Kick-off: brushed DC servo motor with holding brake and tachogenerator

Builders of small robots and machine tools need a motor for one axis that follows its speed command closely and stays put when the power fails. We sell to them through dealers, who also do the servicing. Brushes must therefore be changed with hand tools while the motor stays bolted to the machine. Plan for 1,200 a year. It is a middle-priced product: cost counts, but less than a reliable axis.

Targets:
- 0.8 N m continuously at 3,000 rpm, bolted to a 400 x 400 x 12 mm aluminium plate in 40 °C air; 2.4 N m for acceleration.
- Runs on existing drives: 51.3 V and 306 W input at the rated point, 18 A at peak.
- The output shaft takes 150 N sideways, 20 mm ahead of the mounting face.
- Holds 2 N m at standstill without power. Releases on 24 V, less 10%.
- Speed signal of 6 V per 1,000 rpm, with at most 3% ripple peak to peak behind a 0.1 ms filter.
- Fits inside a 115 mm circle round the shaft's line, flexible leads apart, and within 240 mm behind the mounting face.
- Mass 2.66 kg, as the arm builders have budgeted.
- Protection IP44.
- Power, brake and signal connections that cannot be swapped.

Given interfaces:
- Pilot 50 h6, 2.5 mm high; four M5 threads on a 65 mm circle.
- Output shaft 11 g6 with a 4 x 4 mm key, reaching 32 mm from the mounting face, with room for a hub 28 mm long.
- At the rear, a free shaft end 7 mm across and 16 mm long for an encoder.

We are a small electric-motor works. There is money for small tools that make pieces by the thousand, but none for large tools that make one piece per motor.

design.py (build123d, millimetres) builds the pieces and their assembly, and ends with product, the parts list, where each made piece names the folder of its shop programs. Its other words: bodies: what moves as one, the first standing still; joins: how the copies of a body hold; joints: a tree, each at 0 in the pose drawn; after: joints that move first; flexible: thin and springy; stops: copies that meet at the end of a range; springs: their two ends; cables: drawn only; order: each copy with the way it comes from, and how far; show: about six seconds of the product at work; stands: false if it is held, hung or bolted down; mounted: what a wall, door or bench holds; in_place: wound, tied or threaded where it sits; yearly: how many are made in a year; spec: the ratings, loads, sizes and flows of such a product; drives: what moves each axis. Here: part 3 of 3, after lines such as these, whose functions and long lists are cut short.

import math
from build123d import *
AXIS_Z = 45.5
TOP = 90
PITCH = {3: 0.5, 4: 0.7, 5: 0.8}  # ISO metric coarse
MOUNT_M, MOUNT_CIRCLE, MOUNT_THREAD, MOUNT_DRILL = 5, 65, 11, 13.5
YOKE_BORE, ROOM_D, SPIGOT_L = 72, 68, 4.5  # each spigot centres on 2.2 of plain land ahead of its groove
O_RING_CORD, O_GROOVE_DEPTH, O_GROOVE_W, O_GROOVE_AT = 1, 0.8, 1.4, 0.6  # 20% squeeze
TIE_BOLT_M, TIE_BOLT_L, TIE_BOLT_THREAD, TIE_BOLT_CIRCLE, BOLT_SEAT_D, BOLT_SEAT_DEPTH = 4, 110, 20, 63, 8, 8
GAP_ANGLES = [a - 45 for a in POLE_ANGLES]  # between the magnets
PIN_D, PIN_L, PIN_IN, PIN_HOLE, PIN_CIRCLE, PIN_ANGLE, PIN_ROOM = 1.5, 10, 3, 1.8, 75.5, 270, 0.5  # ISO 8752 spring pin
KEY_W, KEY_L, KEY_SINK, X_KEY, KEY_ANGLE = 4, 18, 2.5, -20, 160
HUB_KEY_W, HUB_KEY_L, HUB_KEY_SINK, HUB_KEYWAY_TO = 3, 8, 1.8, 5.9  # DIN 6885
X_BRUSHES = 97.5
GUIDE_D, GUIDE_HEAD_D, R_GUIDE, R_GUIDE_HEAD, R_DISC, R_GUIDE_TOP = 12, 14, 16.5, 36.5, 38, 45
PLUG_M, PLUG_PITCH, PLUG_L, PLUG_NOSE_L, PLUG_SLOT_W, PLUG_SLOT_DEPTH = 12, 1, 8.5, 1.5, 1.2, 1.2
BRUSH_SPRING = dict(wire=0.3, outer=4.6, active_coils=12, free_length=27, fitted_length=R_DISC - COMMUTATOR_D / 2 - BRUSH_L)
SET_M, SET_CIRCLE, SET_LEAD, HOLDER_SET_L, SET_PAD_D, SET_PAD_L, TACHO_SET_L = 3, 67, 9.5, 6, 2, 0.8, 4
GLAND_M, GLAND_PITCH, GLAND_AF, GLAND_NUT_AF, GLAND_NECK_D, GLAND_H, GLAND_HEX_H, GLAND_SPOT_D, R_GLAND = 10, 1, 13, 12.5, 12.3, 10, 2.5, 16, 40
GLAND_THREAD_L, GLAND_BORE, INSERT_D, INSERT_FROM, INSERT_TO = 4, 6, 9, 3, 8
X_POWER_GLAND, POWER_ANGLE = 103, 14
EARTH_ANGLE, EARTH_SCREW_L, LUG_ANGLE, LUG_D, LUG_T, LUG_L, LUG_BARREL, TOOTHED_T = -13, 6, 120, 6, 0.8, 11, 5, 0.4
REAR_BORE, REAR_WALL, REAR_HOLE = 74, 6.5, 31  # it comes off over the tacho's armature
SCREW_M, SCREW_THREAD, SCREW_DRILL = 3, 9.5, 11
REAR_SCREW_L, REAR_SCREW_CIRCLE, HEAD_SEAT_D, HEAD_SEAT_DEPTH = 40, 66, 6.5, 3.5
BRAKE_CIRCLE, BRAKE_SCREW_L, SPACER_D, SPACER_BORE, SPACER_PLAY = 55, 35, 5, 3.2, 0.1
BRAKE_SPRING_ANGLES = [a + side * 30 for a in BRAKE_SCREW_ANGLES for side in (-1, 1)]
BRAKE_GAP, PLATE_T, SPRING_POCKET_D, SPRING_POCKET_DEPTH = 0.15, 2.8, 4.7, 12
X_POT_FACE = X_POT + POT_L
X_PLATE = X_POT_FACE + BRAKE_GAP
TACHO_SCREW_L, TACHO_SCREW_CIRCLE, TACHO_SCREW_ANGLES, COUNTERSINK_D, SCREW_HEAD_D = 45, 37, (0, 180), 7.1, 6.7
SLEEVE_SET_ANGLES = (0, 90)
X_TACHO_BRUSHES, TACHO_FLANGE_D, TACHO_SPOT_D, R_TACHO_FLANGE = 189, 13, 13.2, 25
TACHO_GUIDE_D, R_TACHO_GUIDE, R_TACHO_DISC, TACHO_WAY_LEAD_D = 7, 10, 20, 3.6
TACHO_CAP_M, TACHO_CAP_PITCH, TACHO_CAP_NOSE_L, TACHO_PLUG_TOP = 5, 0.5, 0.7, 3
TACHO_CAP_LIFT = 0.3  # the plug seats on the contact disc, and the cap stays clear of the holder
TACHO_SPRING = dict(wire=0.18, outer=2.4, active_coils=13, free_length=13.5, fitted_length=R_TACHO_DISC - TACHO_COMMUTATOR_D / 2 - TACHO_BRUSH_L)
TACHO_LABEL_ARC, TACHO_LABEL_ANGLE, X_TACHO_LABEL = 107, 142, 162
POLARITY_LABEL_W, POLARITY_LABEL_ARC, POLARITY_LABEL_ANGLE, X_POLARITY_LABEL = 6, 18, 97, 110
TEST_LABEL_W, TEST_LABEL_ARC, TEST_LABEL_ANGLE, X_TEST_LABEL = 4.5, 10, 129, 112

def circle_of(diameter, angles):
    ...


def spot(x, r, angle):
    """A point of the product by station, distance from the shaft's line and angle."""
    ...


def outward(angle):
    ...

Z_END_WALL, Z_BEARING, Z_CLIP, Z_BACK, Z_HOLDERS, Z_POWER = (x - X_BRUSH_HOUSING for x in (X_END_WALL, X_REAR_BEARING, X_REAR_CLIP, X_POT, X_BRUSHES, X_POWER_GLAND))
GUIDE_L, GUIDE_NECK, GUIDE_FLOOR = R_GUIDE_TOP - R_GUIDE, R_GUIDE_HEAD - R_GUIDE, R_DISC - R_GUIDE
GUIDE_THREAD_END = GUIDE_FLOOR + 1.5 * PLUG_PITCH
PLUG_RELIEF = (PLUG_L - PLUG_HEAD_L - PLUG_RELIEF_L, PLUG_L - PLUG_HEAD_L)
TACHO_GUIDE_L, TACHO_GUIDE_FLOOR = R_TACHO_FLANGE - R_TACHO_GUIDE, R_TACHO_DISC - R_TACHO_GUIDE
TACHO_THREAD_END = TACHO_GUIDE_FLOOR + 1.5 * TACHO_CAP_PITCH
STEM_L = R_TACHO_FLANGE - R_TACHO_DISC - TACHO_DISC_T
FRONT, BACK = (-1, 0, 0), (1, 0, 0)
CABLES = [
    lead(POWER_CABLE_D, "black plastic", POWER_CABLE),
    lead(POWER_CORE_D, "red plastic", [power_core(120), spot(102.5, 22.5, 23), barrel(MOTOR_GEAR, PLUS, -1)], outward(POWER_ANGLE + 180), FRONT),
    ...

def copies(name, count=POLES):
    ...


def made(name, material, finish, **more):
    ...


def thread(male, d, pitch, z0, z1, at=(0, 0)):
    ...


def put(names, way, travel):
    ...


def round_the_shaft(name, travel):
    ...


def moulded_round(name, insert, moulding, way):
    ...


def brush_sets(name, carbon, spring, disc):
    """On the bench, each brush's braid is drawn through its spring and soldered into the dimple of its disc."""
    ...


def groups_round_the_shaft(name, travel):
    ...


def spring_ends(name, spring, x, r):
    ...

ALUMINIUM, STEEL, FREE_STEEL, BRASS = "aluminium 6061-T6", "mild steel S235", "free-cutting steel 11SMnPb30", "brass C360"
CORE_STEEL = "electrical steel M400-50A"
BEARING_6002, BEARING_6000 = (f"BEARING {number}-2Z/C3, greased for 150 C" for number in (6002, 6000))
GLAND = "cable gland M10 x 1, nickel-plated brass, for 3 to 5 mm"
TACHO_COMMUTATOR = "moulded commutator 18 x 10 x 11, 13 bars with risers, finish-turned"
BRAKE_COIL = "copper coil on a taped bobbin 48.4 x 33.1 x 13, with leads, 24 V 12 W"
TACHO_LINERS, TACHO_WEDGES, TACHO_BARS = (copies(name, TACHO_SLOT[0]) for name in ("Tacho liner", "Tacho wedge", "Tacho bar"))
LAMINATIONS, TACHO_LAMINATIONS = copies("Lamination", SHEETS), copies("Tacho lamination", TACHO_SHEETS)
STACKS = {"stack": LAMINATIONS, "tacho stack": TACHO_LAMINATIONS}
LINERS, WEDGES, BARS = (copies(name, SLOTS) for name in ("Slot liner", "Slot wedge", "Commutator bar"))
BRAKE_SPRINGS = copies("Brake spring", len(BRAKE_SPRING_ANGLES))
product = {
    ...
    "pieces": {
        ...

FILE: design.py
        **made("Brush housing", ALUMINIUM, "aluminium", threads=[thread(False, TIE_BOLT_M, PITCH[TIE_BOLT_M], Z_END_WALL, Z_BACK, at) for at in circle_of(TIE_BOLT_CIRCLE, GAP_ANGLES)]),
        **made("Rear housing", ALUMINIUM, "aluminium"),
        **made("Tacho ring", STEEL, "#2b2c33 paint"),
        **made("Tacho housing", ALUMINIUM, "aluminium"),
        **made("Shaft", "steel C45", "steel"),
        **made("Lamination", CORE_STEEL, "steel"),
        **made("End star", "PPS-GF40", "#b9a27c plastic"),
        **made("Slot liner", "PET", "#efe8d4 plastic"),
        **made("Slot wedge", "PET", "#efe8d4 plastic"),
        **made("Commutator bar", "copper", "copper"),
        **made("Commutator hub", "bakelite", "#3a2a22 plastic"),
        **made("Commutator bush", FREE_STEEL, "steel"),
        **made("Brush guide", BRASS, "brass", threads=[thread(False, PLUG_M, PLUG_PITCH, GUIDE_THREAD_END, GUIDE_L)]),
        **made("Holder sleeve", "bakelite", "black plastic"),
        **made("Brush spring", "stainless steel 304", "stainless steel"),
        **made("Contact disc", "brass C260", "brass"),
        **made("Brush plug", "phenolic laminate", "#6a4326 plastic", threads=[thread(True, PLUG_M, PLUG_PITCH, PLUG_NOSE_L, PLUG_RELIEF[0])]),
        **made("Brush cap", "rubber NBR", "black rubber"),
        **made("Brake pot", FREE_STEEL, "zinc steel"),
        **made("Brake spring", "spring steel", "steel"),
        **made("Brake plate", STEEL, "blackened steel"),
        **made("Counter plate", STEEL, "blackened steel"),
        **made("Friction disc", "bakelite", "#6b5a45 plastic"),  # phenolic friction compound
        **made("Brake hub", FREE_STEEL, "steel"),
        **made("Brake spacer", FREE_STEEL, "steel"),
        **made("Tacho sleeve", BRASS, "brass"),
        **made("Tacho lamination", CORE_STEEL, "steel"),
        **made("Tacho star", "PA6-GF30", "#e6dcc3 plastic"),
        **made("Tacho liner", "PET", "#efe8d4 plastic"),
        **made("Tacho wedge", "PET", "#efe8d4 plastic"),
        **made("Tacho guide", BRASS, "brass", threads=[thread(False, TACHO_CAP_M, TACHO_CAP_PITCH, TACHO_THREAD_END, TACHO_GUIDE_L)]),
        **made("Tacho holder", "bakelite", "black plastic"),
        **made("Tacho spring", "stainless steel 304", "stainless steel"),
        **made("Tacho disc", "brass C260", "brass"),
        **made("Tacho plug", BRASS, "brass", threads=[thread(True, TACHO_CAP_M, TACHO_CAP_PITCH, TACHO_CAP_NOSE_L - STEM_L, TACHO_CAP_LIFT)]),
        **made("Tacho cap", "bakelite", "black plastic"),
        **made("Rear cap", "rubber NBR", "black rubber"),
        **made("Motor label", "PET", "#e4e4e8 plastic"),
        **made("Tacho label", "PET", "#e4e4e8 plastic"),
        **made("Polarity label", "PET", "#e4e4e8 plastic"),
        **made("Test label", "PET", "#e4e4e8 plastic"),
        "Magnet": {"bought": "ferrite arc magnet Y40, R36 x R29 x 44, 72 degrees", "material": "ferrite", "finish": "#3c3c40 plastic", "grams": 62},
        "Tacho magnet": {"bought": "Alnico arc magnet R21.5 x R15.4 x 14, 50 degrees", "material": "steel", "finish": "steel", "grams": 10},
        "Armature winding": {"bought": "enamelled copper wire 0.8 mm, 63 m, class H, 51 V 6.3 A", "material": "copper", "finish": "copper", "grams": 283},
        "Balancing putty": {"bought": "epoxy balancing putty", "material": "resin", "finish": "#3f6fa8 plastic", "grams": 0.1},
        "Tacho winding": {"bought": "enamelled copper wire 0.125 mm, 90 m, class F", "material": "copper", "finish": "copper", "grams": 10},
        "Brake coil": {"bought": BRAKE_COIL, "material": "copper", "finish": "copper", "grams": 61},
        "Coil former": {"bought": BRAKE_COIL, "material": "PBT-GF30", "finish": "black plastic", "grams": 3},
        "Tacho hub": {"bought": TACHO_COMMUTATOR, "material": "bakelite", "finish": "#3a2a22 plastic"},
        "Tacho bar": {"bought": TACHO_COMMUTATOR, "material": "copper", "finish": "copper"},
        "Brush": {"bought": "carbon brush 3 x 9 x 13 with braid", "material": "graphite", "finish": "#38383a plastic", "grams": 1},
        "Tacho brush": {"bought": "silver-graphite brush 2.5 x 3 x 6 with braid", "material": "graphite", "finish": "#55555a plastic", "grams": 0.3},
        "Brush terminal": {"bought": "clip terminal for a 12 mm brush holder, two crimp barrels 1 mm2, tinned, 20 A", "material": "phosphor bronze", "finish": "nickel", "flexible": True},
        "Tacho terminal": {"bought": "clip terminal for a 7 mm brush holder, two crimp barrels 0.25 mm2, tinned", "material": "phosphor bronze", "finish": "nickel", "flexible": True},
        "Front bearing outer ring": {"bought": BEARING_6002, "material": "steel", "finish": "steel", "grams": 20},
        "Front bearing inner ring": {"bought": BEARING_6002, "material": "steel", "finish": "steel", "grams": 10},
        "Rear bearing outer ring": {"bought": BEARING_6000, "material": "steel", "finish": "steel", "grams": 13},
        "Rear bearing inner ring": {"bought": BEARING_6000, "material": "steel", "finish": "steel", "grams": 6},
        "Wave washer": {"bought": "bearing preload wave washer 31 x 26.5 x 0.4, 50 N", "material": "spring steel", "finish": "blackened steel", "flexible": True},
        "Shaft seal": {"bought": "shaft seal DIN 3760 A 15 x 24 x 5 FKM", "material": "rubber FKM", "finish": "black rubber", "grams": 3},
        "O-ring": {"bought": f"ORING {YOKE_BORE - 2 * O_RING_CORD}x{O_RING_CORD}"},
        "Rear O-ring": {"bought": f"ORING {REAR_BORE - 2 * O_RING_CORD}x{O_RING_CORD}"},
        "Bore circlip": {"bought": "circlip DIN 472 26 x 1.2", "material": "spring steel", "finish": "blackened steel", "flexible": True},
        "Bearing circlip": {"bought": "circlip DIN 471 10 x 1", "material": "spring steel", "finish": "blackened steel", "flexible": True},
        "Hub circlip": {"bought": "circlip DIN 471 9 x 1", "material": "spring steel", "finish": "blackened steel", "flexible": True},
        "Output key": {"bought": f"parallel key DIN 6885 A {KEY_W} x {KEY_W} x {KEY_L}", "material": "steel C45", "finish": "steel"},
        "Hub key": {"bought": f"parallel key DIN 6885 A {HUB_KEY_W} x {HUB_KEY_W} x {HUB_KEY_L}", "material": "steel C45", "finish": "steel"},
        "Spring pin": {"bought": f"spring pin ISO 8752 {PIN_D} x {PIN_L}", "material": "spring steel", "finish": "blackened steel"},
        "Tie bolt": {"bought": f"motor through-bolt M{TIE_BOLT_M} x {TIE_BOLT_L}, socket head, 8.8", "material": "steel", "finish": "zinc steel",
                     "threads": [thread(True, TIE_BOLT_M, PITCH[TIE_BOLT_M], TIE_BOLT_THREAD - TIE_BOLT_L, -TIE_BOLT_L)]},
        "Rear screw": {"bought": f"ISO4762 M{SCREW_M}x{REAR_SCREW_L}"},
        "Brake screw": {"bought": f"ISO4762 M{SCREW_M}x{BRAKE_SCREW_L}"},
        "Earth screw": {"bought": f"ISO4762 M{SCREW_M}x{EARTH_SCREW_L}"},
        "Toothed washer": {"bought": "serrated lock washer DIN 6798 A 3.2", "material": "spring steel", "finish": "zinc steel"},
        "Earth lug": {"bought": "ring terminal DIN 46234 3-1, tinned", "material": "copper", "finish": "nickel"},
        "Tacho screw": {"bought": f"ISO10642 M{SCREW_M}x{TACHO_SCREW_L}"},
        "Holder set screw": {"bought": f"socket set screw M{SET_M} x {HOLDER_SET_L} with a polyamide pad", "material": "steel", "finish": "blackened steel", "grams": 0.3,
                             "threads": [thread(True, SET_M, PITCH[SET_M], 0, -HOLDER_SET_L)]},
        "Tacho set screw": {"bought": f"ISO4026 M{SET_M}x{TACHO_SET_L}"},
        "Gland": {"bought": GLAND, "material": "brass", "finish": "nickel", "grams": 7, "threads": [thread(True, GLAND_M, GLAND_PITCH, 0, -GLAND_THREAD_L)]},
        "Gland insert": {"bought": GLAND, "material": "rubber NBR", "finish": "black rubber", "grams": 0.4},
        "Twin insert": {"bought": GLAND, "material": "rubber NBR", "finish": "black rubber", "grams": 0.4},
        "Lead bush": {"bought": "rubber grommet sleeve 4 x 6 x 6", "material": "rubber CR", "finish": "black rubber", "grams": 0.2},
        "Boot": {"bought": "sleeve grommet for 4 mm cable in a 6 mm hole", "material": "rubber CR", "finish": "black rubber", "grams": 0.7},
        "Cable tie": {"bought": "cable tie 2.5 wide, heat-stabilised", "material": "PA6", "finish": "black plastic", "grams": 0.1},
        "Power connector": {"bought": "keyed plug, 2 poles and earth, 6 mm pitch, 250 V 19 A", "material": "PA6", "finish": "white plastic", "grams": 4},
        "Brake connector": {"bought": "keyed plug, 2 poles, 4.5 mm pitch, 24 V 5 A", "material": "PA6", "finish": "white plastic", "grams": 2},
        "Tacho connector": {"bought": "keyed signal plug, 2 poles and screen, 3 mm pitch, gilded", "material": "PA6", "finish": "black plastic", "grams": 2},
    },
    "bodies": {
        "frame": ["Front housing-1"],
        "rotor": ["Shaft-1", "Output key-1", *LAMINATIONS, *copies("End star", 2), *LINERS, *WEDGES, "Armature winding-1", *copies("Balancing putty", 2),
                  "Commutator bush-1", "Commutator hub-1", *BARS, "Front bearing inner ring-1", "Rear bearing inner ring-1", "Bearing circlip-1",
                  "Hub key-1", "Brake hub-1", "Hub circlip-1", "Friction disc-1", "Tacho sleeve-1", *copies("Tacho set screw", 2),
                  *TACHO_LAMINATIONS, *copies("Tacho star", 2), *TACHO_LINERS, *TACHO_WEDGES, "Tacho winding-1", "Tacho hub-1", *TACHO_BARS],
        "brake plate": ["Brake plate-1"],
    },
    "joins": [
        *[[a, b, "glue"] for stack in STACKS.values() for a, b in zip(stack, stack[1:])],  # a wicking adhesive makes each stack one block
        *[[copy, "Shaft-1", "press"] for copy in (*LAMINATIONS, "Commutator bush-1", "Front bearing inner ring-1", "Rear bearing inner ring-1")],
        *[[copy, "Shaft-1", "press"] for copy in ("Output key-1", "Hub key-1")],
        *[[copy, "Shaft-1", "snap"] for copy in ("Bearing circlip-1", "Hub circlip-1")],
        ["Bore circlip-1", "Brush housing-1", "snap"],
        ["End star-1", LAMINATIONS[0], "glue"], ["End star-2", LAMINATIONS[-1], "glue"],  # the impregnating varnish bonds stars, liners and wedges
        *[[copy, "Armature winding-1", "glue"] for copy in (*LINERS, *WEDGES, *copies("Balancing putty", 2))],
        *[["Commutator hub-1", copy, "overmould"] for copy in ("Commutator bush-1", *BARS)],
        *[["Armature winding-1", copy, "solder"] for copy in BARS],  # in the risers' slots, with a solder that melts at 300 C
        *[[copy, "Yoke-1", "glue"] for copy in (*copies("Magnet"), *copies("Motor label", 2))],
        *[[copy, "Yoke-1", "press"] for copy in copies("Spring pin", 2)],
        *[[copy, "Brush housing-1", "glue"] for copy in (*copies("Holder sleeve"), "Polarity label-1", "Test label-1")],
        ["Shaft seal-1", "Front housing-1", "press"],  # seal and spring pins are sold oversize, and drawn as fitted
        *[[*pair, "overmould"] for moulding, insert in (("Holder sleeve", "Brush guide"), ("Tacho holder", "Tacho guide"), ("Tacho cap", "Tacho plug"))
          for pair in zip(copies(moulding), copies(insert))],
        *[[*pair, "snap"] for clip, seat in (("Brush cap", "Holder sleeve"), ("Brush terminal", "Brush guide"), ("Tacho terminal", "Tacho guide"))
          for pair in zip(copies(clip), copies(seat))],
        ["Coil former-1", "Brake pot-1", "glue"],
        ["Lead bush-1", "Brake pot-1", "press"],
        *[[copy, "Tacho sleeve-1", "glue"] for copy in (*TACHO_LAMINATIONS, "Tacho hub-1")],
        ["Tacho star-1", TACHO_LAMINATIONS[0], "glue"], ["Tacho star-2", TACHO_LAMINATIONS[-1], "glue"],  # this armature is impregnated too
        *[[copy, "Tacho winding-1", "glue"] for copy in TACHO_LINERS + TACHO_WEDGES],
        *[["Tacho winding-1", copy, "solder"] for copy in TACHO_BARS],
        *[[copy, "Tacho ring-1", "glue"] for copy in (*copies("Tacho magnet"), "Tacho label-1")],
        *[[copy, "Tacho housing-1", "glue"] for copy in copies("Tacho holder")],
        ["Boot-1", "Tacho housing-1", "press"],
        ["Rear cap-1", "Tacho housing-1", "snap"],
        ["Cable tie-1", "Boot-1", "tie"],
    ],
    "joints": [
        {"name": "output", "type": "hinge", "on": "frame", "moves": "rotor", "at": [0, 0, AXIS_Z], "axis": list(BACK), "after": {"brake": BRAKE_GAP}},
        {"name": "brake", "type": "slide", "on": "frame", "moves": "brake plate", "at": [X_PLATE, 0, AXIS_Z], "axis": list(FRONT), "range": [0, BRAKE_GAP]},
    ],
    "stops": [{"joint": "brake", "at": 0, "between": ["Brake plate-1", "Friction disc-1"]}, {"joint": "brake", "at": BRAKE_GAP, "between": ["Brake plate-1", "Brake pot-1"]}],
    "drives": [{"joint": "output", "by": ["Magnet-1", "Armature winding-1"], "rated": 0.8, "peak": 2.4, "speed": 18000, "brake": True}],  # 6 A and 18 A at 0.143 N m/A hot, less 0.06 of drag
    "springs": [
        *[{"copy": copy, "from": ["frame", list(spot(X_POT_FACE - SPRING_POCKET_DEPTH, BRAKE_CIRCLE / 2, a))], "to": ["brake plate", list(spot(X_PLATE, BRAKE_CIRCLE / 2, a))]}
          for copy, a in zip(BRAKE_SPRINGS, BRAKE_SPRING_ANGLES)],
        *spring_ends("Brush spring", BRUSH_SPRING, X_BRUSHES, R_DISC),
        *spring_ends("Tacho spring", TACHO_SPRING, X_TACHO_BRUSHES, R_TACHO_DISC),
    ],
    # Armature: 51.3 V, 6 A (18 A peak) from the outside four-quadrant drive, which is fused and limits both the peak and the heating current (I2t).
    #   Its stop button opens the bus contactor. Power connector, 3 x 1 mm2 cable, red core and link to the terminals on brush guides 1 and 3,
    #   black core and link to those on guides 2 and 4, then contact discs, braids, brushes, commutator and winding.
    #   The green and yellow core earths the frame at a screw of its own.
    # Brake: 24 V, 0.5 A from the drive's brake output. Brake connector, two leads through the top gland to the coil. It closes when the power goes.
    # Tacho: 6 V per 1000 rpm to the drive's speed input. Terminals on guides 1 and 3 (blue) and 2 and 4 (white), screened pair through the boot, tacho connector.
    #   The screen is earthed at the drive only. All cables are drawn shorter than they are sold
    "cables": CABLES,
    "order": [
        *[{"group": name, "steps": [{"put": stack[:1]}, *[put(copy, BACK, 2) for copy in stack[1:]]]} for name, stack in STACKS.items()],
        {"group": "commutator", "steps": [{"put": ["Commutator bush-1"]}, put("Commutator hub-1", BACK, 25), put(BARS, BACK, 20)]},
        *moulded_round("holder", "Brush guide", "Holder sleeve", -1),

        {"group": "brush end", "steps": [
            {"put": ["Brush housing-1"]}, *[put(f"{name}-1", FRONT, 35) for name in ("Toothed washer", "Earth lug", "Earth screw")],
            *groups_round_the_shaft("holder", 30), put(copies("Holder set screw"), BACK, 20), put(copies("Brush terminal"), FRONT, 20),
            put(["Rear bearing outer ring-1", "Rear bearing inner ring-1"], BACK, 15), put("Bore circlip-1", BACK, 6), put("Rear O-ring-1", BACK, 5),
            put(["Gland-1", "Gland insert-1"], outward(POWER_ANGLE), 10)]},
        {"group": "ring", "steps": [{"put": ["Adapter ring-1"]}, put("O-ring-2", FRONT, 9), put("O-ring-3", BACK, 5)]},
        {"group": "stator", "steps": [
            {"put": ["Yoke-1"]}, put("Spring pin-1", FRONT, 5), put("Spring pin-2", BACK, 5), put("@ring", BACK, 20), put(copies("Magnet"), FRONT, 55)]},
        {"group": "front end", "steps": [{"put": ["Front housing-1"]}, put("O-ring-1", BACK, 5), put("Wave washer-1", BACK, 27)]},
        {"group": "brake magnet", "steps": [{"put": ["Brake pot-1"]}, put(["Coil former-1", "Brake coil-1"], BACK, 15), put("Lead bush-1", outward(TOP), 10)]},
        {"group": "tacho armature", "steps": [
            {"put": ["Tacho sleeve-1"]}, put("Tacho star-1", BACK, 35), put("@tacho stack", BACK, 30), put("Tacho star-2", BACK, 20), put(TACHO_LINERS, BACK, 20),
            put(["Tacho hub-1", *TACHO_BARS], BACK, 15), {"put": ["Tacho winding-1"], "in_place": "wound"}, put(TACHO_WEDGES, FRONT, 20)]},
        {"group": "tacho field", "steps": [{"put": ["Tacho ring-1"]}, put(copies("Tacho magnet"), BACK, 20)]},
        *moulded_round("tacho holder", "Tacho guide", "Tacho holder", -1),
        *moulded_round("tacho cap", "Tacho plug", "Tacho cap", 1),
        {"group": "tacho end", "steps": [
            {"put": ["Tacho housing-1"]}, *groups_round_the_shaft("tacho holder", 20), put(copies("Tacho terminal"), FRONT, 12), put("Boot-1", outward(TOP), 12),
            {"put": ["Cable tie-1"], "in_place": "tied"}]},
        *brush_sets("brush", "Brush", "Brush spring", "Contact disc"),
        *brush_sets("tacho brush", "Tacho brush", "Tacho spring", "Tacho disc"),
        {"put": ["Shaft-1"]},
        put("@stack", BACK, 190),
        put("End star-1", FRONT, 70),
        put("End star-2", BACK, 145),
        put(LINERS, BACK, 60),
        put("@commutator", BACK, 135),
        {"put": ["Armature winding-1"], "in_place": "wound"},
        put(WEDGES, FRONT, 55),
        put("Balancing putty-1", FRONT, 5),  # once the armature is varnished and its track turned
        put("Balancing putty-2", BACK, 10),
        put(["Front bearing outer ring-1", "Front bearing inner ring-1"], FRONT, 50),
        put("@brush end", BACK, 140),
        put("Bearing circlip-1", BACK, 100),
        put("@stator", FRONT, 125),
        put("@front end", FRONT, 65),
        put(copies("Tie bolt"), FRONT, 125),
        put("Shaft seal-1", FRONT, 40),
        put("Hub key-1", outward(KEY_ANGLE), 5),
        put("@brake magnet", BACK, 100),
        put("Brake hub-1", BACK, 80),
        put("Hub circlip-1", BACK, 70),
        put(BRAKE_SPRINGS, BACK, 15),
        put("Brake plate-1", BACK, 80),
        put(copies("Brake spacer", 3), BACK, 10),
        put("Friction disc-1", BACK, 80),
        put("Counter plate-1", BACK, 75),
        put(copies("Brake screw", 3), BACK, 40),
        put("Rear housing-1", BACK, 100),
        put(copies("Rear screw"), BACK, 45),
        put(["Gland-2", "Twin insert-1"], outward(TOP), 10),
        put("@tacho armature", BACK, 60),
        *[put(copy, outward(KEY_ANGLE + a), 8) for copy, a in zip(copies("Tacho set screw", 2), SLEEVE_SET_ANGLES)],
        put("@tacho field", BACK, 60),
        put("@tacho end", BACK, 40),
        put(copies("Tacho screw", 2), BACK, 50),
        *groups_round_the_shaft("brush", 35),
        *round_the_shaft("Brush plug", 15),
        *round_the_shaft("Brush cap", 15),
        *groups_round_the_shaft("tacho brush", 20),
        *groups_round_the_shaft("tacho cap", 20),
        put("Rear cap-1", BACK, 30),
        put("Output key-1", outward(KEY_ANGLE), 5),
        put(copies("Motor label", 2), outward(TOP), 15),
        put("Tacho label-1", outward(TACHO_LABEL_ANGLE), 15),
        put("Polarity label-1", outward(POLARITY_LABEL_ANGLE), 15),
        put("Test label-1", outward(TEST_LABEL_ANGLE), 15),
        put(["Power connector-1", "Brake connector-1", "Tacho connector-1"], (0, 1, 0), 15),
    ],
    "show": [
        {"move": {"brake": BRAKE_GAP}, "seconds": 0.4},
        {"move": {"output": 1080}, "seconds": 2.4},
        {"move": {"output": -360}, "seconds": 2},
        {"move": {"output": 0}, "seconds": 0.8},
        {"move": {"brake": 0}, "seconds": 0.4},
    ],
    "stands": False,
    "mounted": ["Front housing-1"],
    "spec": {"grams": 2660, "volts": 51.3, "watts": 306, "ip": 44, "mates": [["Front housing-1", f"PCD {MOUNT_CIRCLE}"]],
             "loads": [{"joint": "output", "newton_metres": 2.4}, {"on": "Shaft-1", "newtons": 150, "way": [0, 0, -1], "at": [X_KEY, 0, AXIS_Z]}]},
}
